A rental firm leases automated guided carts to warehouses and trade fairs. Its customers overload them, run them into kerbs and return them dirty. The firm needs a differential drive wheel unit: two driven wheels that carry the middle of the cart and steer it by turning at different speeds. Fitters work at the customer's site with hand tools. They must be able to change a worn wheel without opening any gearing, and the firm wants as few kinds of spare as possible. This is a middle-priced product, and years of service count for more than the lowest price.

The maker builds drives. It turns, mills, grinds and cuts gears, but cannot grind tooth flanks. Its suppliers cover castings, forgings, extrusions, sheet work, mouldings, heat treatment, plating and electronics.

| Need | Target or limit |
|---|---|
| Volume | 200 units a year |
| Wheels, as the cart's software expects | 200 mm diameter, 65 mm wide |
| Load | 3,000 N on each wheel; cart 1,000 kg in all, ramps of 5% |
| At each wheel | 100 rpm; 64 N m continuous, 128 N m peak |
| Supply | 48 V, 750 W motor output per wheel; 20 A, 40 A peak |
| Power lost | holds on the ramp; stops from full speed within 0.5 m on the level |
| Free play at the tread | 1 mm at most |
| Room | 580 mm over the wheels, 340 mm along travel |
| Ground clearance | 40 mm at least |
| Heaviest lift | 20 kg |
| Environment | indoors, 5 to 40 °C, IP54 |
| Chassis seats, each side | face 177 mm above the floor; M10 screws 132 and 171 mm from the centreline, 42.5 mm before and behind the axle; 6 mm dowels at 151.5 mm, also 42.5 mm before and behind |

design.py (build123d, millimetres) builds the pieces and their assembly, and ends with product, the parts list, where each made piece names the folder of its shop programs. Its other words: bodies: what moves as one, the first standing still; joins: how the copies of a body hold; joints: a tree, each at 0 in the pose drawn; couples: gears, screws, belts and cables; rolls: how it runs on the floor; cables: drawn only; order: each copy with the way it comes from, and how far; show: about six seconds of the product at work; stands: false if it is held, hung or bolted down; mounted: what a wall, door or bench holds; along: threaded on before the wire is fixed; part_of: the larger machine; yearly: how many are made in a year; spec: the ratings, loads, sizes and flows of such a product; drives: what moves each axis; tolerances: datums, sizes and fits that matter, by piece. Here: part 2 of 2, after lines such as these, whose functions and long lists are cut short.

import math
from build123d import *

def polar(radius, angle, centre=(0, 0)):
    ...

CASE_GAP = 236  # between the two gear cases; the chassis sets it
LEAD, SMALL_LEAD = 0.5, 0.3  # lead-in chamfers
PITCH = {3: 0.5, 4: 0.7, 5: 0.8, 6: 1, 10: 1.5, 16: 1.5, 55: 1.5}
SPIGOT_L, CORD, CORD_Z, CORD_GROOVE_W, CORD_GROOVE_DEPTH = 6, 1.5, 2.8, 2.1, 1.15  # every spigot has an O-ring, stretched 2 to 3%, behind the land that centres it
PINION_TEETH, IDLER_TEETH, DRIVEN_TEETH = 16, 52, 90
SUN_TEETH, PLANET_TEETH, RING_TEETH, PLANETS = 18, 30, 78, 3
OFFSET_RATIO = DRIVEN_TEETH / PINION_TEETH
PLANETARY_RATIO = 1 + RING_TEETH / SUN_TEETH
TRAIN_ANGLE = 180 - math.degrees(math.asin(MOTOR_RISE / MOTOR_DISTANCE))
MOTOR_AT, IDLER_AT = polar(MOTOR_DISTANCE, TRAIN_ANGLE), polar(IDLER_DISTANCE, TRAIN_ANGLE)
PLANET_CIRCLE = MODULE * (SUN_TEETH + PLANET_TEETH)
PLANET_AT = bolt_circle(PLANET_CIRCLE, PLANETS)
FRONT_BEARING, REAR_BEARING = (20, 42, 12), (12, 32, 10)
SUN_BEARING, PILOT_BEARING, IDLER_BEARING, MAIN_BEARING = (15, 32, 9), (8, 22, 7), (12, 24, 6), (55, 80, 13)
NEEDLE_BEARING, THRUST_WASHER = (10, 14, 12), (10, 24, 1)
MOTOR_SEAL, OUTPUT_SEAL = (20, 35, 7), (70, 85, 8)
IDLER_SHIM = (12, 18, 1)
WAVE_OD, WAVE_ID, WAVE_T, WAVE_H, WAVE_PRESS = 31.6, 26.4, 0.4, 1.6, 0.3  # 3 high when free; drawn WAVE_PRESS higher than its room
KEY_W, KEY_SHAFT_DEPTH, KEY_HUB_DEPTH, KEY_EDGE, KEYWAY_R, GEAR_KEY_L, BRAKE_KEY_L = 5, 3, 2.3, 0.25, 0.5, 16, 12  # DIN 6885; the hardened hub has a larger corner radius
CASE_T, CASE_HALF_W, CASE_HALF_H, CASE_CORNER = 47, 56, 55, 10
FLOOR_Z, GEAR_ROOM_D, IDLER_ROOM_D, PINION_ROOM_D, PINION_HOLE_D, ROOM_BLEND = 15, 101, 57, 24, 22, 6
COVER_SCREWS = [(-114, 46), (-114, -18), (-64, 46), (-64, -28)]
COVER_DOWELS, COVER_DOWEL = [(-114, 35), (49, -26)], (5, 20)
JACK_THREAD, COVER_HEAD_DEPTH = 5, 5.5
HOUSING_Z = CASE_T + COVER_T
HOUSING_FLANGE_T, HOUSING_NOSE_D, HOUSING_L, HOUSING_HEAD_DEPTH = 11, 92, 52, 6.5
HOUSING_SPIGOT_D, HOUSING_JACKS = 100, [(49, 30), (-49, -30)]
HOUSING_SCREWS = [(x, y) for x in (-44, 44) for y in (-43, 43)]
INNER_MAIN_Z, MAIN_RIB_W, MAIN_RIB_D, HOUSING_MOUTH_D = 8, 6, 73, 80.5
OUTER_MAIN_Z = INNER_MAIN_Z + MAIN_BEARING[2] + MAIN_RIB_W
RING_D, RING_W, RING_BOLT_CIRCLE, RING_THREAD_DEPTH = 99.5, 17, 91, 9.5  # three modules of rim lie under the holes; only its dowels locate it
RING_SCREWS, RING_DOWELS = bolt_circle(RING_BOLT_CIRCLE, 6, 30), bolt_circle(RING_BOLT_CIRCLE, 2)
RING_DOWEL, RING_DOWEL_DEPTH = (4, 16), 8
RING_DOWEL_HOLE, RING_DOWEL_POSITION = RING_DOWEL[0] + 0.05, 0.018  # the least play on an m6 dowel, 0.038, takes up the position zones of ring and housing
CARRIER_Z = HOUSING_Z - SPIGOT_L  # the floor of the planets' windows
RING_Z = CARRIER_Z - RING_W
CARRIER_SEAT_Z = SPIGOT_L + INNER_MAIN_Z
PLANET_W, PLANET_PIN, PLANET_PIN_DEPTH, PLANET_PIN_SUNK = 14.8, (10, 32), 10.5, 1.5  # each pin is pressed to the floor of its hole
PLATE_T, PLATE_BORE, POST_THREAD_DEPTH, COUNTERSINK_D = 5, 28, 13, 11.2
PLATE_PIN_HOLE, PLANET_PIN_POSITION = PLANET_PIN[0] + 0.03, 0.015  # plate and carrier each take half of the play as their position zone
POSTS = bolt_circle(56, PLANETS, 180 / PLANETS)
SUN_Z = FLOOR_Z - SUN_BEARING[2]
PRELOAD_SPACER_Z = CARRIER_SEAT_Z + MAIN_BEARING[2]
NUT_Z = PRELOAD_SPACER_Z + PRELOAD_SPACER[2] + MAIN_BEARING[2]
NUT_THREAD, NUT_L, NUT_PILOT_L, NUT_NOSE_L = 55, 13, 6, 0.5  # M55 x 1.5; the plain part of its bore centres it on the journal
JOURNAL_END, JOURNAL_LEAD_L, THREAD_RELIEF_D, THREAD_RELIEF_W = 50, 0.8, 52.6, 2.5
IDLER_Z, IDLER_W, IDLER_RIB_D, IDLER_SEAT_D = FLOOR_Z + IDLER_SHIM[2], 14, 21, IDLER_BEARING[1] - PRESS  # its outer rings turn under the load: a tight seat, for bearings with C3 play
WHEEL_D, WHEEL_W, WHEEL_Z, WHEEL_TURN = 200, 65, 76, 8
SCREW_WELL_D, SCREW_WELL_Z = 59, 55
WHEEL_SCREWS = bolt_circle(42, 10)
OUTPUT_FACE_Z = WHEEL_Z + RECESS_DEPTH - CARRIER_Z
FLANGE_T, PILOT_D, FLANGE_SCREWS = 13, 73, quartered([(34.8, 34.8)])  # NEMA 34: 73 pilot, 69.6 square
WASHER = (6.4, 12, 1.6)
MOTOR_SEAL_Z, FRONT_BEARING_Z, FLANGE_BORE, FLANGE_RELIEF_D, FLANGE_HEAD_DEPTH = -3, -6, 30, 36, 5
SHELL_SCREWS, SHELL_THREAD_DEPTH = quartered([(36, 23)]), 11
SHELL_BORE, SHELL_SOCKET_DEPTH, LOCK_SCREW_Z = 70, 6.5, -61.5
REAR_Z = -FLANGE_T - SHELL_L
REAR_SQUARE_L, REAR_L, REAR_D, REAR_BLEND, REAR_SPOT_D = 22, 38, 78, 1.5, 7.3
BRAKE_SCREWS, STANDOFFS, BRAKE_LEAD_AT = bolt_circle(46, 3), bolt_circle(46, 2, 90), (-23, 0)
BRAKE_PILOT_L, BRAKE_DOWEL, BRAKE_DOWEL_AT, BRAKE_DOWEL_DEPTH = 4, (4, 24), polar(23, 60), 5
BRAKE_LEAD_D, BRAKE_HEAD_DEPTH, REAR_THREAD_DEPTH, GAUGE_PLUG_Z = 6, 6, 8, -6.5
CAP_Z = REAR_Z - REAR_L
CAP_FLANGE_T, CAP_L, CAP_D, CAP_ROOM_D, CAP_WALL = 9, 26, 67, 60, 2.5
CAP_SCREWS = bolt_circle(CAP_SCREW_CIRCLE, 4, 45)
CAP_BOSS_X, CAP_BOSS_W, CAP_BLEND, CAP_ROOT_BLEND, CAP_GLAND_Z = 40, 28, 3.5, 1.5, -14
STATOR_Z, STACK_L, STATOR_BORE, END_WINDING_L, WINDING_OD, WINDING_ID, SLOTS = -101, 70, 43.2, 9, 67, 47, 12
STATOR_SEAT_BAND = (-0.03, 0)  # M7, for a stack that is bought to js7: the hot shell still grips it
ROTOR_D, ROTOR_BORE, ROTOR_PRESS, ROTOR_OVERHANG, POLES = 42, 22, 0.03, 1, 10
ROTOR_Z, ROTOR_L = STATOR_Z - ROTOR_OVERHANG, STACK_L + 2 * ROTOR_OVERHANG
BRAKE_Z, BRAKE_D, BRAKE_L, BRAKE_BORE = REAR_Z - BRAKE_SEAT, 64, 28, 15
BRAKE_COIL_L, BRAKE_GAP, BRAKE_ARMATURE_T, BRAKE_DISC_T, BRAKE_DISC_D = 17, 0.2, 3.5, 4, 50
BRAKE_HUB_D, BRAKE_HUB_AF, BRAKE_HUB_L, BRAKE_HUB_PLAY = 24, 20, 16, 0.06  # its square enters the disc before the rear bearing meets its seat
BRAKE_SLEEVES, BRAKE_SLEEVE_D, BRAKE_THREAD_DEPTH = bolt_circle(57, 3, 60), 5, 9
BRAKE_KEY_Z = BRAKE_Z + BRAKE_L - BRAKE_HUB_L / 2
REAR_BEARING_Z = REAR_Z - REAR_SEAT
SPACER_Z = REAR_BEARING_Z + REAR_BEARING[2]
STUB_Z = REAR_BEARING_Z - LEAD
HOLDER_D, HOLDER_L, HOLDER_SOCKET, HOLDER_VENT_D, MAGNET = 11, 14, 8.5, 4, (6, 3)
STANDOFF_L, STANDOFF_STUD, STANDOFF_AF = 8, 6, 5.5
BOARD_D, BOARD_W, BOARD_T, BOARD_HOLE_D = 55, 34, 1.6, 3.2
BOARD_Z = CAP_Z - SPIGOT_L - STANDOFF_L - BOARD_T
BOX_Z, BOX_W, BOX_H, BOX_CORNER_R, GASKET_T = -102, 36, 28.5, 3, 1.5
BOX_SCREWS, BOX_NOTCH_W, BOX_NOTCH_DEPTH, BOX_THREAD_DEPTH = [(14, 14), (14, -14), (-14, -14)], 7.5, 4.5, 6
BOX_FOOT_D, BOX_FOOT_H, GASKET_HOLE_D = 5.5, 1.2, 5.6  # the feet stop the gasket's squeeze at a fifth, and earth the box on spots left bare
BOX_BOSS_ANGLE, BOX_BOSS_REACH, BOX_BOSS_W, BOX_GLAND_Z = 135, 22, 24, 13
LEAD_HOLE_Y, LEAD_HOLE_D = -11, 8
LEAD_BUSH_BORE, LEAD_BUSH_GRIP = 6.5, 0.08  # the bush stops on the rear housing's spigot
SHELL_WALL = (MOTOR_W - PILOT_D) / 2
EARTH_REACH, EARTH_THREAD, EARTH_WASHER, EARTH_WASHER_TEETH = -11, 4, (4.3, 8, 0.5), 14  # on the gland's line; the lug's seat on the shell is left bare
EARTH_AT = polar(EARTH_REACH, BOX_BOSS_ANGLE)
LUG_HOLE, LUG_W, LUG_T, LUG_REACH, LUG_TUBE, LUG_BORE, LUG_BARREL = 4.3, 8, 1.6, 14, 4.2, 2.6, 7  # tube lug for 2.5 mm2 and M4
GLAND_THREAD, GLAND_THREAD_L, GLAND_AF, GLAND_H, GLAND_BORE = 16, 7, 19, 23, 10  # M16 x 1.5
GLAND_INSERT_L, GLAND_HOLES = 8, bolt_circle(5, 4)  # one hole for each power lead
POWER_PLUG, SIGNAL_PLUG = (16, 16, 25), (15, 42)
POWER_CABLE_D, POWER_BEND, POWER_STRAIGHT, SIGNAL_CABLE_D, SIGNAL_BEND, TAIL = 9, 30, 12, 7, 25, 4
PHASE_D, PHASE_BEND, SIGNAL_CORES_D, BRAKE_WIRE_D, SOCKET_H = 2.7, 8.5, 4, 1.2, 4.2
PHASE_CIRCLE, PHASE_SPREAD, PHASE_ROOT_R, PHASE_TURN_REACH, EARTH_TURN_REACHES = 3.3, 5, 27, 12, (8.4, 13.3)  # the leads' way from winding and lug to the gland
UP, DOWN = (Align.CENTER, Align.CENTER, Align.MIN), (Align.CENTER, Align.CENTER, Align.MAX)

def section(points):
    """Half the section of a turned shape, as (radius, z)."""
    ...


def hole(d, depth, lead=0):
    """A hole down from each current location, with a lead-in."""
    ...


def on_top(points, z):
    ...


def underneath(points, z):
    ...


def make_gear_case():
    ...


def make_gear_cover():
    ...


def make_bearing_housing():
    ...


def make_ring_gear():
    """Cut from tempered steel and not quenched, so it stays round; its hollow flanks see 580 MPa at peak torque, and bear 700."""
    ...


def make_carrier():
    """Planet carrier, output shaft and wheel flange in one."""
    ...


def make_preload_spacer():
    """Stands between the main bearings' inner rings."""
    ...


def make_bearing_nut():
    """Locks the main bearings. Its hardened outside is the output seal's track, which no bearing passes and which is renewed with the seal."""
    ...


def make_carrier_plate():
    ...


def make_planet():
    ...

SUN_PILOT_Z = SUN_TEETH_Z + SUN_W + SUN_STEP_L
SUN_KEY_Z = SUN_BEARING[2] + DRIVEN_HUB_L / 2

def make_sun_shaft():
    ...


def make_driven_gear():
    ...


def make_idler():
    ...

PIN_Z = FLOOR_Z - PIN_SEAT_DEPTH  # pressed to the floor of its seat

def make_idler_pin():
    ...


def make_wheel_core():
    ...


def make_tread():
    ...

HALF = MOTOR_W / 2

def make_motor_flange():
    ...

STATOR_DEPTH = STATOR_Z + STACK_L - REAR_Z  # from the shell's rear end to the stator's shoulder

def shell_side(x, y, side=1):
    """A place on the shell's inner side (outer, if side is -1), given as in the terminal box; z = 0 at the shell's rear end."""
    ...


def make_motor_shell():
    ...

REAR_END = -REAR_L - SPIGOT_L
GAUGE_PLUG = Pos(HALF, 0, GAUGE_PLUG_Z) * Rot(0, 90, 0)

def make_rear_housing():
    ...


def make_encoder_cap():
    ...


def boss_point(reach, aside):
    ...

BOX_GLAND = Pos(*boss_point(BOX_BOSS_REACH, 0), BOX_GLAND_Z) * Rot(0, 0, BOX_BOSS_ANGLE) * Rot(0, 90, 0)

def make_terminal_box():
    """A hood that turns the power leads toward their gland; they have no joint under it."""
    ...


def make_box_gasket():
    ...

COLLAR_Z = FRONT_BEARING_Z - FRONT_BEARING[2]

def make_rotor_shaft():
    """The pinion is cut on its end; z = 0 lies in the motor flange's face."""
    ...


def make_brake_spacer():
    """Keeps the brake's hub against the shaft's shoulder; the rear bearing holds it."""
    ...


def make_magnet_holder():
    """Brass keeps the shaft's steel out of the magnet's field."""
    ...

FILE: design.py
def make_encoder_board():
    with BuildPart() as board:
        with BuildSketch():
            Circle(BOARD_D / 2)
            Rectangle(BOARD_W, BOARD_D, mode=Mode.INTERSECT)
            with Locations(*STANDOFFS):
                Circle(BOARD_HOLE_D / 2, mode=Mode.SUBTRACT)
        extrude(amount=BOARD_T)
    return board.part


# ======================================================================= Bought pieces
def make_cap_screw(size, length):
    """ISO 4762."""
    head, key = {3: (5.5, 2.5), 4: (7, 3), 5: (8.5, 4), 6: (10, 5)}[size]
    with BuildPart() as screw:
        revolve(section([(0, -length), (size / 2, -length, -0.1 * size), (size / 2, 0), (head / 2, 0), (head / 2, size, -0.05 * head), (0, size)]), Axis.Z)
        with BuildSketch(Plane.XY.offset(size)):
            RegularPolygon(key / 2, 6, major_radius=False)
        extrude(amount=-0.55 * size, mode=Mode.SUBTRACT)
    return screw.part


def make_countersunk_screw(size, length):
    """ISO 10642."""
    with BuildPart() as screw:
        revolve(section([(0, -length), (size / 2, -length, -0.1 * size), (size / 2, (size - COUNTERSINK_D) / 2), (COUNTERSINK_D / 2, 0), (0, 0)]), Axis.Z)
        with BuildSketch():
            RegularPolygon(0.3 * size, 6, major_radius=False)
        extrude(amount=-0.44 * size, mode=Mode.SUBTRACT)
    return screw.part


def make_set_screw(size, length):
    """ISO 4026."""
    with BuildPart() as screw:
        revolve(section([(0, -length), (size / 2, -length, -0.12 * size), (size / 2, 0), (0, 0)]), Axis.Z)
        with BuildSketch():
            RegularPolygon(size / 4, 6, major_radius=False)
        extrude(amount=-0.39 * length, mode=Mode.SUBTRACT)
    return screw.part


def make_washer(bore, outside, thickness):
    with BuildPart() as washer:
        with BuildSketch():
            Circle(outside / 2)
            Circle(bore / 2, mode=Mode.SUBTRACT)
        extrude(amount=thickness)
    return washer.part


def make_shim(bore, outside, thickness):
    return make_washer(bore + 0.1, outside, thickness)


def make_dowel(d, length):
    with BuildPart() as pin:
        revolve(section([(0, 0), (0.45 * d, 0), (d / 2, 0.16 * d), (d / 2, length, 0.08 * d), (0, length)]), Axis.Z)
    return pin.part


def make_inner_ring(bore, outside, width):
    rim = bore / 2 + 0.16 * (outside - bore)
    with BuildPart() as ring:
        revolve(section([(bore / 2, 0, -0.3), (rim, 0), (rim, width), (bore / 2, width, -0.3)]), Axis.Z)
    return ring.part


def make_outer_ring(bore, outside, width):
    """With the balls' room and the shields, which lie 0.3 under its faces."""
    rim, lip = bore / 2 + 0.16 * (outside - bore) + 0.05, outside / 2 - 0.16 * (outside - bore)
    with BuildPart() as ring:
        revolve(section([(rim, 0.3), (lip, 0.3), (lip, 0), (outside / 2, 0, -0.3), (outside / 2, width, -0.3), (lip, width), (lip, width - 0.3), (rim, width - 0.3)]), Axis.Z)
    return ring.part


def make_needle_cup():
    bore, outside, width = NEEDLE_BEARING
    with BuildPart() as cup:
        revolve(section([
            (bore / 2 + 0.3, 0), (outside / 2, 0, 0.4), (outside / 2, width, 0.4), (bore / 2 + 0.3, width), (bore / 2 + 0.3, width - 0.5),
            (outside / 2 - 0.5, width - 0.5), (outside / 2 - 0.5, 0.5), (bore / 2 + 0.3, 0.5)]), Axis.Z)
    return cup.part


def make_needles():
    bore, outside, width = NEEDLE_BEARING
    middle = bore / 2 + 0.75
    with BuildPart() as needles:
        with Locations((0, 0, width / 2)):
            Cylinder(middle + 0.37, width - 1.2)  # the cage
            Cylinder(middle - 0.3, width, mode=Mode.SUBTRACT)
            with PolarLocations(middle, 18):
                Cylinder(0.74, width - 2.2)
    return needles.part


def make_lip_seal(shaft, outside, width, dust_lip=False):
    """The air side lies on z = 0."""
    # As sold, the rim is 0.3 over its bore and the lip 1 under its shaft; both are drawn as fitted
    r, room = shaft / 2, (outside - shaft) / 2
    ring = [(0.93, 0), (1, 0.1), (1, 0.9), (0.93, 1), (0.76, 1), (0.72, 0.95), (0.72, 0.28)]
    lip = [(0.3, 0.28), (0.25, 0.42), (0.3, 0.56), (0.3, 0.76), (0.36, 0.8), (0.36, 0.88), (0.3, 0.95), (0.23, 0.95), (0, 0.72), (0.205, 0.28)]
    lip += [(0.21, 0.18), (0, 0.1), (0, 0.04)] * dust_lip + [(0.22, 0)]
    with BuildPart() as seal:
        revolve(section([(r + a * room, b * width) for a, b in ring] + [(r + a * width, b * width) for a, b in lip]), Axis.Z)
    return seal.part


def make_o_ring(spigot_d):
    with BuildPart() as ring:
        Torus(spigot_d / 2 - CORD_GROOVE_DEPTH + CORD / 2, CORD / 2)
    return ring.part


def make_wave_washer():
    wave = (WAVE_H + WAVE_PRESS - WAVE_T) / 2
    rims = [Edge.make_spline([(*polar(d / 2, a), wave * (1 + math.cos(math.radians(3 * a)))) for a in range(0, 360, 10)], periodic=True) for d in (WAVE_ID, WAVE_OD)]
    with BuildPart() as washer:
        extrude(Face.make_surface_from_curves(*rims), amount=WAVE_T, dir=(0, 0, 1))
    return washer.part


def make_key(length):
    with BuildPart() as key:
        with BuildSketch():
            SlotOverall(length, KEY_W)
        extrude(amount=KEY_W)
        chamfer(key.edges().filter_by(Plane.XY), KEY_EDGE)
    return key.part


def stator_slots(play):
    """The slots between the stator's teeth, less the play of their liners."""
    inner, outer = WINDING_ID / 2 + play, WINDING_OD / 2 - 1 - play
    with BuildSketch() as slots:
        with PolarLocations(0, SLOTS):
            Polygon((inner, play - 2.8), (outer, play - 5), (outer, 5 - play), (inner, 2.8 - play), align=None)
    return slots.sketch


def make_stator_stack():
    with BuildPart() as stack:
        with BuildSketch():
            Circle(PILOT_D / 2)
            Circle(STATOR_BORE / 2, mode=Mode.SUBTRACT)
            with PolarLocations(STATOR_BORE / 2, SLOTS):
                Rectangle(WINDING_ID - STATOR_BORE + 1, 1.6, mode=Mode.SUBTRACT)
        extrude(amount=STACK_L)
        extrude(stator_slots(0), amount=STACK_L, dir=(0, 0, 1), mode=Mode.SUBTRACT)
    return stack.part


def make_stator_winding():
    with BuildPart() as winding:
        extrude(stator_slots(0.2), amount=STACK_L, dir=(0, 0, 1))
        for foot, end in ((0, -END_WINDING_L), (STACK_L, STACK_L + END_WINDING_L)):
            revolve(section([(WINDING_ID / 2, foot), (WINDING_OD / 2, foot), (WINDING_OD / 2, end, 3), (WINDING_ID / 2, end, 3)]), Axis.Z)
    return winding.part


def make_rotor():
    with BuildPart() as rotor:
        with BuildSketch():
            Circle(ROTOR_D / 2)
            Circle(ROTOR_BORE / 2, mode=Mode.SUBTRACT)
            with PolarLocations(ROTOR_D / 2, POLES):
                Rectangle(6, 1.5, mode=Mode.SUBTRACT)  # between the magnets
        extrude(amount=ROTOR_L)
    return rotor.part


BRAKE_DISC_Z = BRAKE_COIL_L + BRAKE_GAP + BRAKE_ARMATURE_T


def make_brake_body():
    """Coil body and counter plate, joined by three sleeves."""
    with BuildPart() as body:
        Cylinder(BRAKE_D / 2, BRAKE_COIL_L, align=UP)
        with on_top(BRAKE_SLEEVES, 0):
            Cylinder(BRAKE_SLEEVE_D / 2, BRAKE_L, align=UP)
        with on_top([(0, 0)], BRAKE_L):
            Cylinder(BRAKE_D / 2, BRAKE_L - BRAKE_DISC_Z - BRAKE_DISC_T, align=DOWN)
            hole(BRAKE_HUB_D + 2, BRAKE_L)
        with underneath(BRAKE_SCREWS, 0):
            hole(4, BRAKE_THREAD_DEPTH)
        with underneath([BRAKE_DOWEL_AT], 0):
            hole(BRAKE_DOWEL[0] + 0.1, BRAKE_DOWEL_DEPTH, SMALL_LEAD)
    return body.part


def make_brake_armature():
    with BuildPart() as armature:
        with BuildSketch(Plane.XY.offset(BRAKE_DISC_Z)):
            Circle(BRAKE_D / 2 - 0.5)
            Circle(BRAKE_HUB_D / 2 + 1, mode=Mode.SUBTRACT)
            with Locations(*BRAKE_SLEEVES):
                Circle(BRAKE_SLEEVE_D / 2 + 0.1, mode=Mode.SUBTRACT)
        extrude(amount=-BRAKE_ARMATURE_T)
    return armature.part


def brake_square(play, z):
    """The hub's section: four flats on a round, with a corner on +x."""
    with BuildSketch(Plane.XY.offset(z)) as square:
        Circle((BRAKE_HUB_D + play) / 2)
        Rectangle(BRAKE_HUB_AF + play, BRAKE_HUB_AF + play, rotation=45, mode=Mode.INTERSECT)
    return square.sketch


def make_brake_disc():
    with BuildPart() as disc:
        with on_top([(0, 0)], BRAKE_DISC_Z):
            Cylinder(BRAKE_DISC_D / 2, BRAKE_DISC_T, align=UP)
        extrude(brake_square(BRAKE_HUB_PLAY, BRAKE_DISC_Z), amount=BRAKE_DISC_T, dir=(0, 0, 1), mode=Mode.SUBTRACT)
    return disc.part


def make_brake_hub():
    with BuildPart() as hub:
        extrude(brake_square(0, BRAKE_L), amount=BRAKE_HUB_L, dir=(0, 0, -1))
        chamfer(hub.edges().group_by(Axis.Z)[0], LEAD)
        with on_top([(0, 0)], BRAKE_L):
            hole(BRAKE_BORE, BRAKE_HUB_L, SMALL_LEAD)
            Box(BRAKE_BORE / 2 + KEY_HUB_DEPTH, KEY_W, BRAKE_HUB_L, align=(Align.MIN, Align.CENTER, Align.MAX), mode=Mode.SUBTRACT)
    return hub.part


def make_magnet():
    with BuildPart() as magnet:
        Cylinder(MAGNET[0] / 2, MAGNET[1], align=UP)
        chamfer(magnet.edges().filter_by(GeomType.CIRCLE), 0.15)
    return magnet.part


def make_standoff():
    with BuildPart() as standoff:
        with BuildSketch():
            RegularPolygon(STANDOFF_AF / 2, 6, major_radius=False)
        extrude(amount=STANDOFF_L)
        Cylinder(1.5, STANDOFF_STUD, align=DOWN)
        with on_top([(0, 0)], STANDOFF_L):
            hole(3, STANDOFF_STUD)
    return standoff.part


def make_gland():
    """Body, sealing ring and dome nut."""
    with BuildPart() as gland:  # the ring closes on the cable and holds it; it is drawn open
        r, nut = GLAND_THREAD / 2, 0.48 * GLAND_AF
        revolve(section([
            (GLAND_BORE / 2, -GLAND_THREAD_L), (r, -GLAND_THREAD_L, -0.7), (r, 0), (nut, 0), (nut, 5), (r, 5), (r, 7), (nut, 7),
            (nut, GLAND_H, 3.5), (GLAND_BORE / 2, GLAND_H)]), Axis.Z)
        for z, height in ((1, 4.5), (6.5, 8)):
            with BuildSketch(Plane.XY.offset(z)) as hexagon:
                RegularPolygon(GLAND_AF / 2, 6, major_radius=False)
                fillet(hexagon.vertices(), 2)
                Circle(r - 1, mode=Mode.SUBTRACT)
            extrude(amount=height)
    return gland.part


def make_lead_gland():
    """The same gland with an insert that seals and holds each of four leads."""
    body = make_gland()
    with BuildPart() as gland:
        add(body)
        with on_top([(0, 0)], GLAND_H):
            Cylinder(GLAND_BORE / 2, GLAND_INSERT_L, align=DOWN)
        with on_top(GLAND_HOLES, GLAND_H):
            hole(PHASE_D, GLAND_INSERT_L)
    return gland.part


def make_earth_lug():
    """The lead leaves along +x."""
    with BuildPart() as lug:
        with BuildSketch():
            Circle(LUG_W / 2)
            Polygon((0, -LUG_W / 2), (LUG_W / 2, -LUG_W / 2), (LUG_REACH - LUG_BARREL + 1, -1), (LUG_REACH - LUG_BARREL + 1, 1), (LUG_W / 2, LUG_W / 2), (0, LUG_W / 2), align=None)
            Circle(LUG_HOLE / 2, mode=Mode.SUBTRACT)
        extrude(amount=LUG_T)
        with Locations(Pos(LUG_REACH, 0, LUG_TUBE / 2 + 0.1) * Rot(0, 90, 0)):
            Cylinder(LUG_TUBE / 2, LUG_BARREL, align=DOWN)
            hole(LUG_BORE, LUG_BARREL - 1)
    return lug.part


def make_toothed_washer():
    bore, outside, thickness = EARTH_WASHER
    with BuildPart() as washer:  # its teeth are drawn pressed flat
        with BuildSketch():
            Circle(outside / 2)
            Circle(bore / 2, mode=Mode.SUBTRACT)
            with PolarLocations(outside / 2, EARTH_WASHER_TEETH):
                Rectangle(4 * thickness, thickness, mode=Mode.SUBTRACT)
        extrude(amount=thickness)
    return washer.part


def make_power_plug():
    """Four keyed 45 A housings, dovetailed together; the cable enters at z = 0."""
    wide, high, long = POWER_PLUG
    with BuildPart() as plug:
        Box(wide, high, long, align=UP)
        chamfer(plug.edges().filter_by(Axis.Z).sort_by(Axis.X)[:2], 1)
        with Locations((0, 0, long)), GridLocations(wide / 2, high / 2, 2, 2):
            Box(wide / 2 - 2.4, high / 2 - 3.4, 9, align=DOWN, mode=Mode.SUBTRACT)
    return plug.part


def make_signal_plug():
    """M12, A-coded; the cable enters at z = 0."""
    d, long = SIGNAL_PLUG
    with BuildPart() as plug:
        revolve(section([(0, 0), (4.5, 0), (d / 2 - 1, 12), (d / 2 - 1, long - 17), (d / 2, long - 17), (d / 2, long - 8, -0.5), (6, long - 8), (6, long, -0.5), (4.4, long), (4.4, long - 8), (0, long - 8)]), Axis.Z)
        with Locations((4.4, 0, long - 8)):
            Box(1.6, 1.4, 7, align=UP)  # the key
    return plug.part


# ======================================================================= Where things sit in a module
def meshing(turn, teeth, mate_teeth, toward):
    """The angle of a gear that lies this way from one that stands at turn."""
    return toward + 180 + 180 / mate_teeth - (turn - toward) * teeth / mate_teeth


SUN_TURN = WHEEL_TURN * PLANETARY_RATIO
IDLER_TURN = meshing(SUN_TURN, DRIVEN_TEETH, IDLER_TEETH, TRAIN_ANGLE)
ROTOR_TURN = meshing(IDLER_TURN, IDLER_TEETH, PINION_TEETH, TRAIN_ANGLE)
FLIP = Rot(180, 0, 0)
MODULES = [Rot(0, 0, turn) * Plane((CASE_GAP / 2, 0, WHEEL_D / 2), (0, 1, 0), (1, 0, 0)).location for turn in (0, 180)]
MOTOR = Pos(*MOTOR_AT)
ROTOR = MOTOR * Rot(0, 0, ROTOR_TURN)
SUN = Pos(0, 0, SUN_Z) * Rot(0, 0, SUN_TURN)
CARRIER = Pos(0, 0, CARRIER_Z) * Rot(0, 0, WHEEL_TURN)
WHEEL = Pos(0, 0, WHEEL_Z) * Rot(0, 0, WHEEL_TURN)
HOUSING = Pos(0, 0, HOUSING_Z)
REAR = MOTOR * Pos(0, 0, REAR_Z)
CAP = MOTOR * Pos(0, 0, CAP_Z)
GASKET = REAR * shell_side(0, 0)
BOX = GASKET * Pos(0, 0, BOX_FOOT_H)
CAP_GLAND = CAP * Pos(CAP_BOSS_X, 0, CAP_GLAND_Z) * Rot(0, 90, 0)
PLANET_PLACES = [
    Pos(*polar(PLANET_CIRCLE / 2, a), RING_Z + (RING_W - PLANET_W) / 2) * Rot(0, 0, meshing(SUN_TURN, SUN_TEETH, PLANET_TEETH, a))
    for a in (WHEEL_TURN + 360 * k / PLANETS for k in range(PLANETS))]
NEEDLE_PLACES = [place * Pos(0, 0, (PLANET_W - NEEDLE_BEARING[2]) / 2) for place in PLANET_PLACES]
IDLER_BEARING_PLACES = [Pos(*IDLER_AT, IDLER_Z + z) for z in (0, IDLER_W - IDLER_BEARING[2])]
MAIN_PLACES = [HOUSING * Pos(0, 0, z) for z in (INNER_MAIN_Z, OUTER_MAIN_Z)]
MAIN_INNER_PLACES = [CARRIER * Pos(0, 0, z) for z in (CARRIER_SEAT_Z, NUT_Z - MAIN_BEARING[2])]
EARTH = GASKET * Pos(*EARTH_AT) * Rot(0, 0, BOX_BOSS_ANGLE)
KEY_UP = Plane((0, 0, 0), (0, 0, 1), (1, 0, 0)).location
POWER_PLUG_PLACE = BOX * BOX_GLAND * Pos(-POWER_BEND - TAIL, 0, GLAND_H + POWER_STRAIGHT + POWER_BEND) * Rot(0, -90, 0)
SIGNAL_PLUG_PLACE = CAP_GLAND * Pos(0, -SIGNAL_BEND - TAIL, GLAND_H + SIGNAL_BEND) * Rot(90, 0, 0)


def both(piece, *places):
    """The piece at these places of each module."""
    return [module * place * piece for module in MODULES for place in places or [Location()]]


def at(frame, points, z, turn=Location()):
    return [frame * Pos(x, y, z) * turn for x, y in points]


if __name__ == "__main__":
    assembly = Compound(children=[
        *both(make_gear_case()),  # Gear case
        *both(make_gear_cover(), Pos(0, 0, CASE_T)),  # Gear cover
        *both(make_dowel(*COVER_DOWEL), *at(HOUSING, COVER_DOWELS, -COVER_DOWEL[1] - LEAD)),  # Cover dowel
        *both(make_cap_screw(5, 20), *at(HOUSING, COVER_SCREWS, -COVER_HEAD_DEPTH)),  # Cover screw
        *both(make_bearing_housing(), HOUSING),  # Bearing housing
        *both(make_o_ring(HOUSING_SPIGOT_D), HOUSING * Pos(0, 0, -CORD_Z)),  # Housing O-ring
        *both(make_cap_screw(6, 30), *at(HOUSING, HOUSING_SCREWS, HOUSING_FLANGE_T - HOUSING_HEAD_DEPTH)),  # Housing screw
        *both(make_ring_gear(), Pos(0, 0, RING_Z)),  # Ring gear
        *both(make_dowel(*RING_DOWEL), *at(Location(), RING_DOWELS, CARRIER_Z + RING_DOWEL_DEPTH - 1, FLIP)),  # Ring dowel
        *both(make_cap_screw(4, 25), *at(Location(), RING_SCREWS, RING_Z, FLIP)),  # Ring screw
        *both(make_outer_ring(*MAIN_BEARING), *MAIN_PLACES),  # Main bearing outer ring
        *both(make_inner_ring(*MAIN_BEARING), *MAIN_INNER_PLACES),  # Main bearing inner ring
        *both(make_preload_spacer(), CARRIER * Pos(0, 0, PRELOAD_SPACER_Z)),  # Preload spacer
        *both(make_bearing_nut(), CARRIER * Pos(0, 0, NUT_Z)),  # Bearing nut
        *both(make_lip_seal(*OUTPUT_SEAL, dust_lip=True), HOUSING * Pos(0, 0, HOUSING_L) * FLIP),  # Output seal
        *both(make_carrier(), CARRIER),  # Carrier
        *both(make_carrier_plate(), CARRIER * Pos(0, 0, -RING_W - PLATE_T)),  # Carrier plate
        *both(make_countersunk_screw(5, 16), *at(CARRIER, POSTS, -RING_W - PLATE_T, FLIP)),  # Plate screw
        *both(make_dowel(*PLANET_PIN), *at(CARRIER, PLANET_AT, PLANET_PIN[1] + PLANET_PIN_SUNK - RING_W - PLATE_T, FLIP)),  # Planet pin
        *both(make_shim(*THRUST_WASHER), *at(CARRIER, PLANET_AT, -THRUST_WASHER[2]), *at(CARRIER, PLANET_AT, -RING_W)),  # Thrust washer
        *both(make_planet(), *PLANET_PLACES),  # Planet
        *both(make_needle_cup(), *NEEDLE_PLACES),  # Needle bearing cup
        *both(make_needles(), *NEEDLE_PLACES),  # Needle bearing needles
        *both(make_outer_ring(*PILOT_BEARING), SUN * Pos(0, 0, SUN_PILOT_Z)),  # Pilot bearing outer ring
        *both(make_inner_ring(*PILOT_BEARING), SUN * Pos(0, 0, SUN_PILOT_Z)),  # Pilot bearing inner ring
        *both(make_sun_shaft(), SUN),  # Sun shaft
        *both(make_key(GEAR_KEY_L), SUN * Pos(SUN_BEARING[0] / 2 - KEY_SHAFT_DEPTH, 0, SUN_KEY_Z) * KEY_UP),  # Gear key
        *both(make_driven_gear(), SUN * Pos(0, 0, SUN_BEARING[2])),  # Driven gear
        *both(make_outer_ring(*SUN_BEARING), SUN),  # Sun bearing outer ring
        *both(make_inner_ring(*SUN_BEARING), SUN),  # Sun bearing inner ring
        *both(make_wave_washer(), Pos(0, 0, SUN_Z - WAVE_H - WAVE_PRESS), MOTOR * Pos(0, 0, REAR_BEARING_Z - WAVE_H - WAVE_PRESS)),  # Wave washer
        *both(make_idler(), Pos(*IDLER_AT, IDLER_Z) * Rot(0, 0, IDLER_TURN)),  # Idler
        *both(make_idler_pin(), Pos(*IDLER_AT, PIN_Z)),  # Idler pin
        *both(make_shim(*IDLER_SHIM), Pos(*IDLER_AT, FLOOR_Z)),  # Idler shim
        *both(make_outer_ring(*IDLER_BEARING), *IDLER_BEARING_PLACES),  # Idler bearing outer ring
        *both(make_inner_ring(*IDLER_BEARING), *IDLER_BEARING_PLACES),  # Idler bearing inner ring
        *both(make_wheel_core(), WHEEL),  # Wheel core
        *both(make_tread(), WHEEL),  # Tread
        *both(make_cap_screw(6, 30), *at(WHEEL, WHEEL_SCREWS, SCREW_WELL_Z)),  # Wheel screw
        *both(make_motor_flange(), MOTOR),  # Motor flange
        *both(make_washer(*WASHER), *at(MOTOR, FLANGE_SCREWS, -FLANGE_T, FLIP)),  # Motor washer
        *both(make_cap_screw(6, 25), *at(MOTOR, FLANGE_SCREWS, -FLANGE_T - WASHER[2], FLIP)),  # Motor screw
        *both(make_o_ring(PILOT_D), *[MOTOR * Pos(0, 0, z) for z in (CORD_Z, -FLANGE_T - CORD_Z, REAR_Z + CORD_Z)]),  # Motor O-ring
        *both(make_lip_seal(*MOTOR_SEAL), MOTOR * Pos(0, 0, MOTOR_SEAL_Z)),  # Motor seal
        *both(make_cap_screw(4, 16), *at(MOTOR, SHELL_SCREWS, -FLANGE_HEAD_DEPTH)),  # Flange screw
        *both(make_motor_shell(), REAR),  # Motor shell
        *both(make_set_screw(4, 5), REAR * shell_side(0, LOCK_SCREW_Z - BOX_Z, -1) * Pos(0, 0, 5 - SHELL_WALL)),  # Stator lock screw
        *both(make_stator_stack(), MOTOR * Pos(0, 0, STATOR_Z)),  # Stator stack
        *both(make_stator_winding(), MOTOR * Pos(0, 0, STATOR_Z)),  # Stator winding
        *both(make_rotor(), ROTOR * Pos(0, 0, ROTOR_Z)),  # Rotor
        *both(make_rotor_shaft(), ROTOR),  # Rotor shaft
        *both(make_outer_ring(*FRONT_BEARING), MOTOR * Pos(0, 0, COLLAR_Z)),  # Front bearing outer ring
        *both(make_inner_ring(*FRONT_BEARING), MOTOR * Pos(0, 0, COLLAR_Z)),  # Front bearing inner ring
        *both(make_outer_ring(*REAR_BEARING), MOTOR * Pos(0, 0, REAR_BEARING_Z)),  # Rear bearing outer ring
        *both(make_inner_ring(*REAR_BEARING), MOTOR * Pos(0, 0, REAR_BEARING_Z)),  # Rear bearing inner ring
        *both(make_key(BRAKE_KEY_L), ROTOR * Pos(BRAKE_BORE / 2 - KEY_SHAFT_DEPTH, 0, BRAKE_KEY_Z) * KEY_UP),  # Brake key
        *both(make_brake_body(), MOTOR * Pos(0, 0, BRAKE_Z)),  # Brake body
        *both(make_brake_armature(), MOTOR * Pos(0, 0, BRAKE_Z)),  # Brake armature
        *both(make_brake_disc(), ROTOR * Pos(0, 0, BRAKE_Z)),  # Brake disc
        *both(make_brake_hub(), ROTOR * Pos(0, 0, BRAKE_Z)),  # Brake hub
        *both(make_dowel(*BRAKE_DOWEL), REAR * Pos(*BRAKE_DOWEL_AT, REAR_END + BRAKE_DOWEL[1]) * FLIP),  # Brake dowel
        *both(make_brake_spacer(), MOTOR * Pos(0, 0, SPACER_Z)),  # Brake spacer
        *both(make_cap_screw(4, 20), *at(REAR, BRAKE_SCREWS, REAR_END + BRAKE_HEAD_DEPTH, FLIP)),  # Brake screw
        *both(make_rear_housing(), REAR),  # Rear housing
        *both(make_cap_screw(4, 30), *at(REAR, SHELL_SCREWS, -REAR_SQUARE_L, FLIP)),  # Rear screw
        *both(make_set_screw(3, 4), REAR * GAUGE_PLUG),  # Gauge plug
        *both(make_magnet_holder(), ROTOR * Pos(0, 0, STUB_Z)),  # Magnet holder
        *both(make_magnet(), ROTOR * Pos(0, 0, STUB_Z - HOLDER_L)),  # Encoder magnet
        *both(make_standoff(), *at(REAR, STANDOFFS, REAR_END, FLIP)),  # Standoff
        *both(make_encoder_board(), MOTOR * Pos(0, 0, BOARD_Z)),  # Encoder board
        *both(make_cap_screw(3, 6), *at(MOTOR, STANDOFFS, BOARD_Z, FLIP)),  # Board screw
        *both(make_o_ring(CAP_ROOM_D), CAP * Pos(0, 0, -CORD_Z)),  # Cap O-ring
        *both(make_encoder_cap(), CAP),  # Encoder cap
        *both(make_cap_screw(3, 16), *at(CAP, CAP_SCREWS, -CAP_FLANGE_T, FLIP)),  # Cap screw

        *both(make_washer(LEAD_BUSH_BORE, LEAD_HOLE_D + LEAD_BUSH_GRIP, SHELL_WALL), GASKET * Pos(0, LEAD_HOLE_Y, -SHELL_WALL)),  # Lead bush
        *both(make_earth_lug(), EARTH),  # Earth lug
        *both(make_toothed_washer(), EARTH * Pos(0, 0, LUG_T)),  # Earth washer
        *both(make_cap_screw(EARTH_THREAD, 8), EARTH * Pos(0, 0, LUG_T + EARTH_WASHER[2])),  # Earth screw
        *both(make_box_gasket(), GASKET),  # Box gasket
        *both(make_terminal_box(), BOX),  # Terminal box
        *both(make_cap_screw(3, 30), *at(BOX, BOX_SCREWS, BOX_H - BOX_NOTCH_DEPTH)),  # Box screw
        *both(make_lead_gland(), BOX * BOX_GLAND),  # Lead gland
        *both(make_gland(), CAP_GLAND),  # Cable gland
        *both(make_power_plug(), POWER_PLUG_PLACE),  # Power plug
        *both(make_signal_plug(), SIGNAL_PLUG_PLACE),  # Signal plug
    ])


# ======================================================================= The product
SIDES = ["right", "left"]
BLACK, BRIGHT = "#1c1c1f anodised", "steel"
ALUMINIUM, GEAR_STEEL, ALLOY_STEEL = "aluminium 6061-T6", "case-hardening steel 16MnCr5", "alloy steel 42CrMo4"
MADE = {
    "Gear case": (ALUMINIUM, BLACK), "Gear cover": (ALUMINIUM, BLACK), "Bearing housing": (ALUMINIUM, BLACK),
    "Ring gear": (ALLOY_STEEL, BRIGHT), "Carrier": (ALLOY_STEEL, BRIGHT), "Carrier plate": ("steel C45", BRIGHT),
    "Planet": (GEAR_STEEL, BRIGHT), "Sun shaft": (GEAR_STEEL, BRIGHT), "Driven gear": (GEAR_STEEL, BRIGHT),
    "Idler": (GEAR_STEEL, BRIGHT), "Idler pin": ("steel C45", BRIGHT), "Rotor shaft": (GEAR_STEEL, BRIGHT),
    "Wheel core": ("cast iron", "#b9a89c nickel"),
    "Tread": ("rubber", "#b5dc9a plastic"),
    "Motor flange": (ALUMINIUM, BLACK), "Motor shell": ("aluminium 6063-T6", BLACK), "Rear housing": (ALUMINIUM, BLACK),
    "Encoder cap": (ALUMINIUM, BLACK), "Terminal box": (ALUMINIUM, BLACK), "Box gasket": ("rubber NBR", "black rubber"),
    "Magnet holder": ("brass C360", "brass"), "Encoder board": ("FR4", "green plastic"), "Brake spacer": ("steel C45", BRIGHT),
    "Preload spacer": ("steel C45", BRIGHT), "Bearing nut": ("steel C45", "blackened steel")}
EACH = {  # copies in a module, where there are several
    "Cover dowel": 2, "Cover screw": 4, "Housing screw": 4, "Ring dowel": 2, "Ring screw": 6, "Main bearing outer ring": 2,
    "Main bearing inner ring": 2, "Plate screw": PLANETS, "Planet pin": PLANETS, "Thrust washer": 2 * PLANETS, "Planet": PLANETS,
    "Needle bearing cup": PLANETS, "Needle bearing needles": PLANETS, "Wave washer": 2, "Idler bearing outer ring": 2,
    "Idler bearing inner ring": 2, "Wheel screw": len(WHEEL_SCREWS), "Motor washer": 4, "Motor screw": 4, "Motor O-ring": 3,
    "Flange screw": 4, "Brake screw": 3, "Rear screw": 4, "Standoff": 2, "Board screw": 2, "Cap screw": 4, "Box screw": 3}


def unit(name, material, grams, finish="steel", **more):
    return {"bought": name, "material": material, "grams": grams, "finish": finish, **more}


def thread(male, d, start, end):
    return {"male": male, "d": d, "pitch": PITCH[d], "from": list(start), "to": list(end)}


def black_screw(size):
    return {"bought": size, "finish": "blackened steel"}


PLANNED_THREADS = {
    "Carrier": {"threads": [thread(True, NUT_THREAD, (0, 0, OUTPUT_FACE_Z), (0, 0, JOURNAL_END + THREAD_RELIEF_W))]},
    "Bearing nut": {"threads": [thread(False, NUT_THREAD, (0, 0, NUT_L), (0, 0, NUT_PILOT_L))]}}
SERVO = "frameless servo motor 73 x 70, 48 V, 750 W, 3000 rpm, 2.39 N m, 20 A, class F, with PTFE leads of 2.5 mm2"
BRAKE = "spring-applied holding brake 64 x 28, 4 N m, 24 V, 15 W"
NEEDLES = "caged needle roller bearing HK 1012, bore 10, outside 14, width 12"
MAIN = "angular contact ball bearing 7911, 55 x 80 x 13, contact angle 25 degrees"
IDLER_BALLS = "deep groove ball bearing 6901 C3, 12 x 24 x 6"
BOUGHT = {
    **{name: black_screw(f"ISO4762 {size}") for name, size in {
        "Cover screw": "M5x20", "Housing screw": "M6x30", "Ring screw": "M4x25", "Motor screw": "M6x25", "Flange screw": "M4x16",
        "Brake screw": "M4x20", "Rear screw": "M4x30", "Board screw": "M3x6", "Cap screw": "M3x16", "Box screw": "M3x30"}.items()},
    "Earth screw": {"bought": "ISO4762 M4x8", "finish": "zinc steel"},
    "Wheel screw": {"bought": "ISO4762 M6x30", "finish": "zinc steel"}, "Plate screw": black_screw("ISO10642 M5x16"),
    "Stator lock screw": black_screw("ISO4026 M4x5"), "Gauge plug": black_screw("ISO4026 M3x4"), "Motor washer": {"bought": "ISO7089 M6", "finish": "zinc steel"},
    **{f"{place} bearing {ring} ring": {"bought": f"BEARING {size}"} for ring in ("inner", "outer")
       for place, size in (("Front", 6004), ("Rear", 6201), ("Sun", 6002), ("Pilot", 608))},
    "Idler bearing inner ring": unit(IDLER_BALLS, "steel", 3.5), "Idler bearing outer ring": unit(IDLER_BALLS, "steel", 7.5),
    "Main bearing outer ring": unit(MAIN, "steel", 115), "Main bearing inner ring": unit(MAIN, "steel", 65),
    "Needle bearing cup": unit(NEEDLES, "steel", 2.6), "Needle bearing needles": unit(NEEDLES, "steel", 2.2),
    "Thrust washer": unit("hardened thrust washer AS1024, 10 x 24 x 1", "steel", 2.9),
    "Housing O-ring": {"bought": "ORING 96x1.5"}, "Motor O-ring": {"bought": "ORING 69x1.5"}, "Cap O-ring": {"bought": "ORING 56x1.5"},
    "Output seal": unit("rotary shaft seal 70 x 85 x 8, type AS, nbr", "rubber", 32, "black rubber"),
    "Motor seal": unit("rotary shaft seal 20 x 35 x 7, type A, nbr", "rubber", 10, "black rubber"),
    "Wave washer": unit("wave spring washer for bearing 6201, 31.6 x 26.4 x 0.4, free height 3, 50 N", "spring steel", 0.7, flexible=True),
    "Idler shim": unit("shim ring 12 x 18 x 1, steel, DIN 988", "steel", 1.1),
    "Gear key": unit("parallel key DIN6885 A 5 x 5 x 16, steel C45", "steel", 2.9),
    "Brake key": unit("parallel key DIN6885 A 5 x 5 x 12, steel C45", "steel", 2.1),
    "Cover dowel": unit("hardened dowel pin 5 m6 x 20, steel, ISO 8734", "steel", 3.1),
    "Ring dowel": unit("hardened dowel pin 4 m6 x 16, steel, ISO 8734", "steel", 1.6),
    "Brake dowel": unit("hardened dowel pin 4 m6 x 24, steel, ISO 8734", "steel", 2.4),
    "Planet pin": unit("hardened dowel pin 10 h6 x 32, steel, 60 HRC, ground", "steel", 19.7),
    "Stator stack": unit(SERVO, "electrical steel", 950), "Stator winding": unit(SERVO, "copper", 430, "copper"), "Rotor": unit(SERVO, "steel", 520),
    "Brake body": unit(BRAKE, "steel", 400, threads=[thread(False, 4, (x, y, 0), (x, y, BRAKE_THREAD_DEPTH)) for x, y in BRAKE_SCREWS]),
    "Brake armature": unit(BRAKE, "steel", 70), "Brake disc": unit(BRAKE, "steel", 22, "#5a4632 plastic"),
    "Brake hub": unit("square drive hub for the holding brake, 20 across flats, bore 15 with keyway", "steel", 23),
    "Encoder magnet": unit("sensor magnet 6 x 3, magnetised across its diameter, NdFeB N35SH, rated 150 C", "neodymium", 0.64, "chrome"),
    "Standoff": unit("brass board standoff M3, 8 long, with a stud of 6", "brass", 1.8, "brass", threads=[
        thread(True, 3, (0, 0, 0), (0, 0, -STANDOFF_STUD)), thread(False, 3, (0, 0, STANDOFF_L), (0, 0, STANDOFF_L - STANDOFF_STUD))]),
    "Cable gland": unit("nylon cable gland M16 x 1.5 for a tapped hole, cable 5 to 10 mm, IP68", "nylon", 6, "light grey plastic", threads=[
        thread(True, GLAND_THREAD, (0, 0, 0), (0, 0, -GLAND_THREAD_L))]),
    "Lead gland": unit("nylon cable gland M16 x 1.5 for a tapped hole, with an insert for 4 leads of 2.7 mm, IP68", "nylon", 7, "light grey plastic", threads=[
        thread(True, GLAND_THREAD, (0, 0, 0), (0, 0, -GLAND_THREAD_L))]),
    "Lead bush": unit("insulating cable bush 8 x 6.5 x 5.5, PTFE", "PTFE", 0.2, "white plastic"),
    "Earth lug": unit("bare ring terminal 2.5 mm2, M4", "copper, tinned", 1.2, "tin"),
    "Earth washer": unit("serrated lock washer M4, DIN 6798 A, 4.3 x 8 x 0.5, captive on its screw", "spring steel", 0.1, "zinc steel"),
    "Power plug": unit("keyed power plug, 4 poles, 45 A, 600 V", "polycarbonate", 14, "black plastic"),
    "Signal plug": unit("circular plug M12, 17 pins, A-coded, screened, 30 V, 1.5 A", "nylon", 18, "black plastic")}


def copies(side, *names):
    """That module's copies of these pieces; "Planet:2" is its second planet."""
    found = []
    for name, _, picked in (name.partition(":") for name in names):
        count = EACH.get(name, 1)
        found += [f"{name}-{SIDES.index(side) * count + int(k)}" for k in picked or range(1, count + 1)]
    return found


def point(side, frame=Location(), x=0, y=0, z=0):
    return [round(v, 3) for v in (MODULES[SIDES.index(side)] * frame * Pos(x, y, z)).position]


def way(side, frame=Location(), x=0, y=0, z=1):
    return [round(b - a, 3) for a, b in zip(point(side, frame), point(side, frame, x, y, z))]


PLANET_NUMBERS = range(1, PLANETS + 1)
FORWARD = [-1, 0, 0]  # a turn about this rolls the unit along +y


def bodies(side):
    return {
        f"{side} wheel": copies(
            side, "Carrier", "Carrier plate", "Plate screw", "Planet pin", "Thrust washer", "Needle bearing needles", "Main bearing inner ring",
            "Preload spacer", "Bearing nut", "Pilot bearing outer ring", "Wheel core", "Tread", "Wheel screw"),
        **{f"{side} planet {k}": copies(side, f"Planet:{k}", f"Needle bearing cup:{k}") for k in PLANET_NUMBERS},
        f"{side} sun": copies(side, "Sun shaft", "Gear key", "Driven gear", "Sun bearing inner ring", "Pilot bearing inner ring"),
        f"{side} idler": copies(side, "Idler", "Idler bearing outer ring"),
        f"{side} rotor": copies(
            side, "Rotor shaft", "Rotor", "Front bearing inner ring", "Rear bearing inner ring", "Brake key", "Brake hub", "Brake disc", "Brake spacer",
            "Magnet holder", "Encoder magnet")}


def joints(side):
    places = {"wheel": CARRIER, **{f"planet {k}": PLANET_PLACES[k - 1] for k in PLANET_NUMBERS}, "sun": SUN, "idler": IDLER_BEARING_PLACES[0], "rotor": ROTOR}
    return [
        {"name": f"{side} {name}", "type": "hinge", "on": f"{side} wheel" if "planet" in name else "frame", "moves": f"{side} {name}", "at": point(side, place), "axis": FORWARD}
        for name, place in places.items()]


def couples(side):
    def mesh(follows, drive, ratio, *gears, **more):
        return {"follows": f"{side} {follows}", "drive": f"{side} {drive}", "ratio": ratio, "between": copies(side, *gears), **more}
    return [
        *[mesh(f"planet {k}", "wheel", -RING_TEETH / PLANET_TEETH, f"Planet:{k}", "Ring gear", planet=True) for k in PLANET_NUMBERS],
        *[mesh("sun", "wheel", PLANETARY_RATIO, "Sun shaft", f"Planet:{k}", planet=True) for k in PLANET_NUMBERS],
        mesh("idler", "sun", -DRIVEN_TEETH / IDLER_TEETH, "Idler", "Driven gear"),
        mesh("rotor", "idler", -IDLER_TEETH / PINION_TEETH, "Rotor shaft", "Idler")]


def joins(side):
    # Every screw but the earth screw is set with thread locker, which also seals the two set screws; the wheel's are class 10.9, at 14 N m.
    # The gear cover lies on flange sealant and the gears run in grease. None of the three is drawn
    pressed = {
        "Gear case": ["Cover dowel", "Idler pin"], "Bearing housing": ["Ring dowel", "Main bearing outer ring", "Output seal"],
        "Carrier": ["Planet pin", "Main bearing inner ring", "Pilot bearing outer ring"], "Sun shaft": ["Driven gear", "Sun bearing inner ring"],
        "Idler": ["Idler bearing outer ring"], "Motor shell": ["Stator stack", "Lead bush"], "Rear housing": ["Brake dowel"],
        "Motor flange": ["Motor seal", "Front bearing outer ring"],
        "Rotor shaft": ["Rotor", "Front bearing inner ring", "Rear bearing inner ring"],
        **{f"Planet:{k}": [f"Needle bearing cup:{k}"] for k in PLANET_NUMBERS}}
    return [
        *[[part, *copies(side, host), "press"] for host, parts in pressed.items() for part in copies(side, *parts)],
        [*copies(side, "Magnet holder", "Rotor shaft"), "glue"], [*copies(side, "Encoder magnet", "Magnet holder"), "glue"],
        [*copies(side, "Tread", "Wheel core"), "overmould"]]


def order(side):
    """The module is built aside, from its motor, its reducer and its wheel."""
    def put(names, travel=0, sense=1, frame=Location(), **more):
        what = [f"@{side} {names[1:]}"] if names[0] == "@" else copies(side, *names.split(", "))
        return {"put": what, **({"from": way(side, frame, z=sense), "travel": travel} if travel else {}), **more}

    def group(name, *steps):
        return {"group": f"{side} {name}", "steps": list(steps)}

    def bearing(name, k=""):
        return f"{name} bearing outer ring:{k}, {name} bearing inner ring:{k}"

    sideways = Rot(0, 90, 0)
    return [
        # The flange takes its O-rings when it has cooled.
        group("shaft", put("Rotor shaft"), put("Rotor", 145, -1), put(bearing("Front"), 55), put("Brake key", 10, 1, ROTOR * sideways), put("Brake hub", 55, -1),
              put("Brake spacer", 35, -1), put("Motor flange", 55), put("Motor O-ring:1", 35), put("Motor O-ring:2", 160, -1)),
        # The brake goes into the open housing, leads first, onto its pilot and dowel; it keeps the bearing and the wave washer in.
        group("rear end", put("Rear housing"), put("Brake dowel", 30, -1), put("Wave washer:2", 50), put(bearing("Rear"), 50), put("Brake body, Brake armature, Brake disc", 40),
              put("Brake screw", 30, -1), put("Motor O-ring:3", 10), put("Cap O-ring", 10, -1), put("Gauge plug", 10, 1, sideways)),
        group("cap", put("Encoder cap"), put("Cable gland", 12, 1, CAP_GLAND)),
        group("box", put("Terminal box"), put("Lead gland", 12, 1, BOX * BOX_GLAND)),
        # The winding's leads are drawn out through the bush. The rotor goes in from the front, its stub in a mandrel that keeps it off the stator.
        # The rear end is pushed on by a sleeve on its bearing's inner ring. The seal follows on a thimble over the pinion, when both bearings centre the shaft.
        group("motor", put("Motor shell"), put("Stator stack, Stator winding", 110, -1), put("Stator lock screw", 12, -1, sideways), put("Lead bush", 10, 1, BOX),
              put("@shaft", 175), put("Flange screw", 25), put("@rear end", 60, -1), put("Rear screw", 40, -1), put("Motor seal", 40),
              put("Magnet holder", 20, -1), put("Encoder magnet", 6, -1), put("Standoff", 12, -1), put("Encoder board", 10, -1), put("Board screw", 10, -1),
              # The encoder is zeroed here: with the brake open, 10 A from U to V and W holds the rotor on its pole, and a fixture on the board's outer face
              # burns that angle as zero, the PWM output and 2048 steps a turn into the sensor. So every motor leaves with the same commutation angle.
              put("@cap", 25, -1), put("Cap screw", 25, -1), put("Earth lug", 10, 1, BOX), put("Earth washer", 10, 1, BOX), put("Earth screw", 15, 1, BOX),
              # The hood slides down the four leads, whose slack is drawn out through the open gland; then the gland is closed and the plug crimped on.
              put("Box gasket", 20, 1, BOX), put("@box", 20, 1, BOX), put("Box screw", 40, 1, BOX)),
        *[group(f"planet {k}", put(f"Planet:{k}"), put(f"Needle bearing cup:{k}, Needle bearing needles:{k}", 16)) for k in PLANET_NUMBERS],
        group("carrier", put("Carrier"), put(bearing("Pilot"), 30, -1), put("Planet pin", 35, -1), put("Thrust washer:123", 25, -1),
              *[put(f"@planet {k}", 25, -1) for k in PLANET_NUMBERS], put("Thrust washer:456", 10, -1), put("Carrier plate", 10, -1), put("Plate screw", 20, -1)),
        group("reducer", put("Bearing housing"), put("Housing O-ring", 10, -1), put("Ring dowel", 12, -1), put(bearing("Main", 1), 35, -1), put("@carrier", 95, -1),
              put("Preload spacer", 60), put(bearing("Main", 2), 55), put("Output seal", 40), put("Bearing nut", 40), put("Ring gear", 30, -1), put("Ring screw", 30, -1)),
        group("sun", put("Sun shaft"), put("Gear key", 10, 1, SUN * sideways), put("Driven gear", 32, -1), put(bearing("Sun"), 12, -1)),
        group("idler", put("Idler"), put(bearing("Idler", 1), 10, -1), put(bearing("Idler", 2), 10), put("Idler pin", 30), put("Idler shim", 12, -1)),
        group("wheel", put("Wheel core"), put("Tread", in_place="poured")),
        group("module", put("Gear case"), put("Wave washer:1", 60), put("@sun", 60), put("@idler", 60), put("Cover dowel", 15), put("Gear cover", 20),
              put("Cover screw", 25), put("@reducer", 40), put("Housing screw", 35), put("@motor", 40, -1), put("Motor washer", 5, -1), put("Motor screw", 30, -1),
              put("@wheel", 65), put("Wheel screw", 35), put("Power plug", 10, 1, POWER_PLUG_PLACE), put("Signal plug", 10, 1, SIGNAL_PLUG_PLACE)),
        put("@module", 150, 1, Rot(-90, 0, 0))]


def bent(points, radius):
    """(place, heading) along straight runs between the points, with an arc of this radius at each corner."""
    points = [Vector(p) for p in points]
    headings = [(b - a).normalized() for a, b in zip(points, points[1:])]
    stations = [(points[0], headings[0])]
    for corner, a, b in zip(points[1:], headings, headings[1:]):
        half = math.radians(a.get_angle(b)) / 2
        reach, middle = radius * math.tan(half), corner + (b - a).normalized() * radius * (1 / math.cos(half) - 1)
        stations += [(corner - a * reach, a), (middle, (a + b).normalized()), (corner + b * reach, b)]
    return [(tuple(place), tuple(heading)) for place, heading in [*stations, (points[-1], headings[-1])]]


def power_leads():
    """The corners of the earth lead and the three phase leads, as the terminal box's gasket lies, up to the gland's outer end."""
    def in_gland(reach, place):
        return (*boss_point(reach, place[1]), BOX_FOOT_H + BOX_GLAND_Z - place[0])

    low, near, high, far = GLAND_HOLES
    end, lug_z = BOX_BOSS_REACH + GLAND_H, LUG_TUBE / 2
    leads = {"#7fb000": [(*boss_point(EARTH_REACH + LUG_REACH, 0), lug_z), (*boss_point(EARTH_TURN_REACHES[0], 0), lug_z), in_gland(EARTH_TURN_REACHES[1], low), in_gland(end, low)]}
    for pole, colour, place in ((-1, "red", near), (0, "white", far), (1, "blue", high)):
        x, y = polar(PHASE_CIRCLE / 2, 90 - 120 * pole, (0, LEAD_HOLE_Y))
        turn = in_gland(PHASE_TURN_REACH, place)
        leads[colour] = [(pole * PHASE_SPREAD, STATOR_Z - END_WINDING_L - BOX_Z, PHASE_ROOT_R - HALF), (x, y, -SHELL_WALL - PHASE_D), (x, y, turn[2]), turn, in_gland(end, place)]
    return leads


def cables(side):
    def run(d, finish, *stations):
        return {"d": d, "finish": f"{finish} plastic", "through": [["frame", point(side, frame, *place), way(side, frame, *heading)] for frame, place, heading in stations]}

    gland, out, down = BOX * BOX_GLAND, (0, 0, 1), (0, 0, -1)
    board, socket_z, (lead_x, lead_y) = MOTOR * Pos(0, 0, BOARD_Z), BOARD_T + SOCKET_H / 2, BRAKE_LEAD_AT
    runs = [
        *[run(PHASE_D, colour, *[(GASKET, *station) for station in bent(points, PHASE_BEND)]) for colour, points in power_leads().items()],
        run(POWER_CABLE_D, "black", (gland, (0, 0, GLAND_H), out), (gland, (0, 0, GLAND_H + POWER_STRAIGHT), out), (POWER_PLUG_PLACE, (0, 0, -TAIL), out), (POWER_PLUG_PLACE, (0, 0, 0), out)),
        run(SIGNAL_CABLE_D, "black", (CAP_GLAND, (0, 0, -GLAND_THREAD_L), out), (CAP_GLAND, (0, 0, GLAND_H), out), (SIGNAL_PLUG_PLACE, (0, 0, -TAIL), out), (SIGNAL_PLUG_PLACE, (0, 0, 0), out)),
        run(SIGNAL_CORES_D, "grey", (CAP_GLAND, (0, 0, -GLAND_THREAD_L), down), (board, (BOARD_W / 2, 0, socket_z), (-1, 0, 0)))]
    for y, colour in ((-0.7, "yellow"), (0.7, "orange")):
        runs.append(run(BRAKE_WIRE_D, colour, (board, (-BOARD_W / 2, y, socket_z), (-1, 0, 0)), (REAR, (lead_x, lead_y + y, REAR_END), out), (MOTOR, (lead_x, lead_y + y, BRAKE_Z), out)))
    return runs


def for_both(items):
    return [item for side in SIDES for item in items(side)]


def pin_pattern(holes, z, position):
    """Holes that are reamed in one set-up, and held to this position among themselves."""
    return {"features": [{"at": [round(x, 3), round(y, 3), z], "size": "H7", "position": position, "ra": 0.8} for x, y in holes]}


RATIO, MOTOR_TORQUE, MOTOR_RPM, EFFICIENCY, WHEEL_LOAD = OFFSET_RATIO * PLANETARY_RATIO, 2.39, 3000, 0.9, 3000
RATED = math.floor(MOTOR_TORQUE * RATIO * EFFICIENCY)
product = {
    "name": "Differential drive wheel unit",
    "yearly": 200,
    "pieces": {
        **{name: {"folder": name.lower().replace(" ", "_"), "material": material, "finish": finish, **PLANNED_THREADS.get(name, {})} for name, (material, finish) in MADE.items()},
        **BOUGHT},
    "bodies": {"frame": ["Gear case-1", "Gear case-2"], **bodies("right"), **bodies("left")},
    "joins": for_both(joins),
    "joints": for_both(joints),
    "couples": for_both(couples),
    "tolerances": {
        "Carrier": pin_pattern(PLANET_AT, PLANET_PIN_DEPTH / 2, PLANET_PIN_POSITION),
        "Carrier plate": pin_pattern(PLANET_AT, PLATE_T / 2, PLANET_PIN_POSITION),
        "Bearing housing": pin_pattern(RING_DOWELS, RING_DOWEL_DEPTH / 2 - SPIGOT_L, RING_DOWEL_POSITION),
        "Ring gear": pin_pattern(RING_DOWELS, RING_W / 2, RING_DOWEL_POSITION),
        "Motor shell": {"features": [{"at": [0, 0, STATOR_DEPTH / 2], "size": list(STATOR_SEAT_BAND)}]}},
    "drives": [
        {"joint": f"{side} wheel", "by": copies(side, "Stator stack", "Rotor"), "rated": RATED, "peak": 2 * RATED, "speed": 6 * MOTOR_RPM / RATIO, "brake": True}
        for side in SIDES],
    # The vehicle carries the battery, the fuses, a servo drive for each module and the stop circuit; the cables end at their plugs. For each module:
    # 48 V, 20 A rated and 40 A peak, from the drive: power plug (45 A), winding U V W, by the winding's own 2.5 mm2 PTFE leads (200 C), which have no joint.
    # A fourth such lead is crimped into the earth lug on the shell. Outside the gland the four run in one sleeve. The drive limits the peak to 3 s (I2t).
    # 24 V, 0.63 A, from the drive's brake output: signal plug, board J1 to J2, brake coil. Without it the brake holds; the board clamps the coil at 40 V, so it closes within 30 ms.
    # 5 V, 0.15 A, from the drive's encoder port: signal plug, board J1; A, B, index and absolute PWM go back as RS-422 pairs, from chips rated for 125 C.
    # A Pt1000 on the board goes back on a pair of its own, and the drive cuts its current back from 100 C. That is 14 cores in all.
    # The vehicle's stop button takes the drives' torque off (STO) and cuts the 24 V rail.
    "cables": for_both(cables),  # such leads are about 500 long, and are drawn cut short
    "order": for_both(order),
    "rolls": {"along": [0, 1, 0], "wheels": [[f"{side} wheel", *copies(side, "Tread")] for side in SIDES]},
    "show": [{"move": {"roll": 400}, "seconds": 1.8}, {"move": {"roll": -300}, "seconds": 2.7}, {"move": {"roll": 0}, "seconds": 1.5}],
    "stands": False,
    "mounted": ["Gear case-1", "Gear case-2"],
    "part_of": "automated guided vehicle",
    "spec": {
        "grams": 32000,
        "volts": 48, "watts": 1500, "ip": 54,
        "loads": [load for side in SIDES for load in (
            {"on": copies(side, "Tread")[0], "newtons": WHEEL_LOAD, "way": [0, 0, 1], "at": point(side, y=-WHEEL_D / 2, z=WHEEL_Z + WHEEL_W / 2)},
            {"joint": f"{side} wheel", "newton_metres": 2 * RATED})]},
}
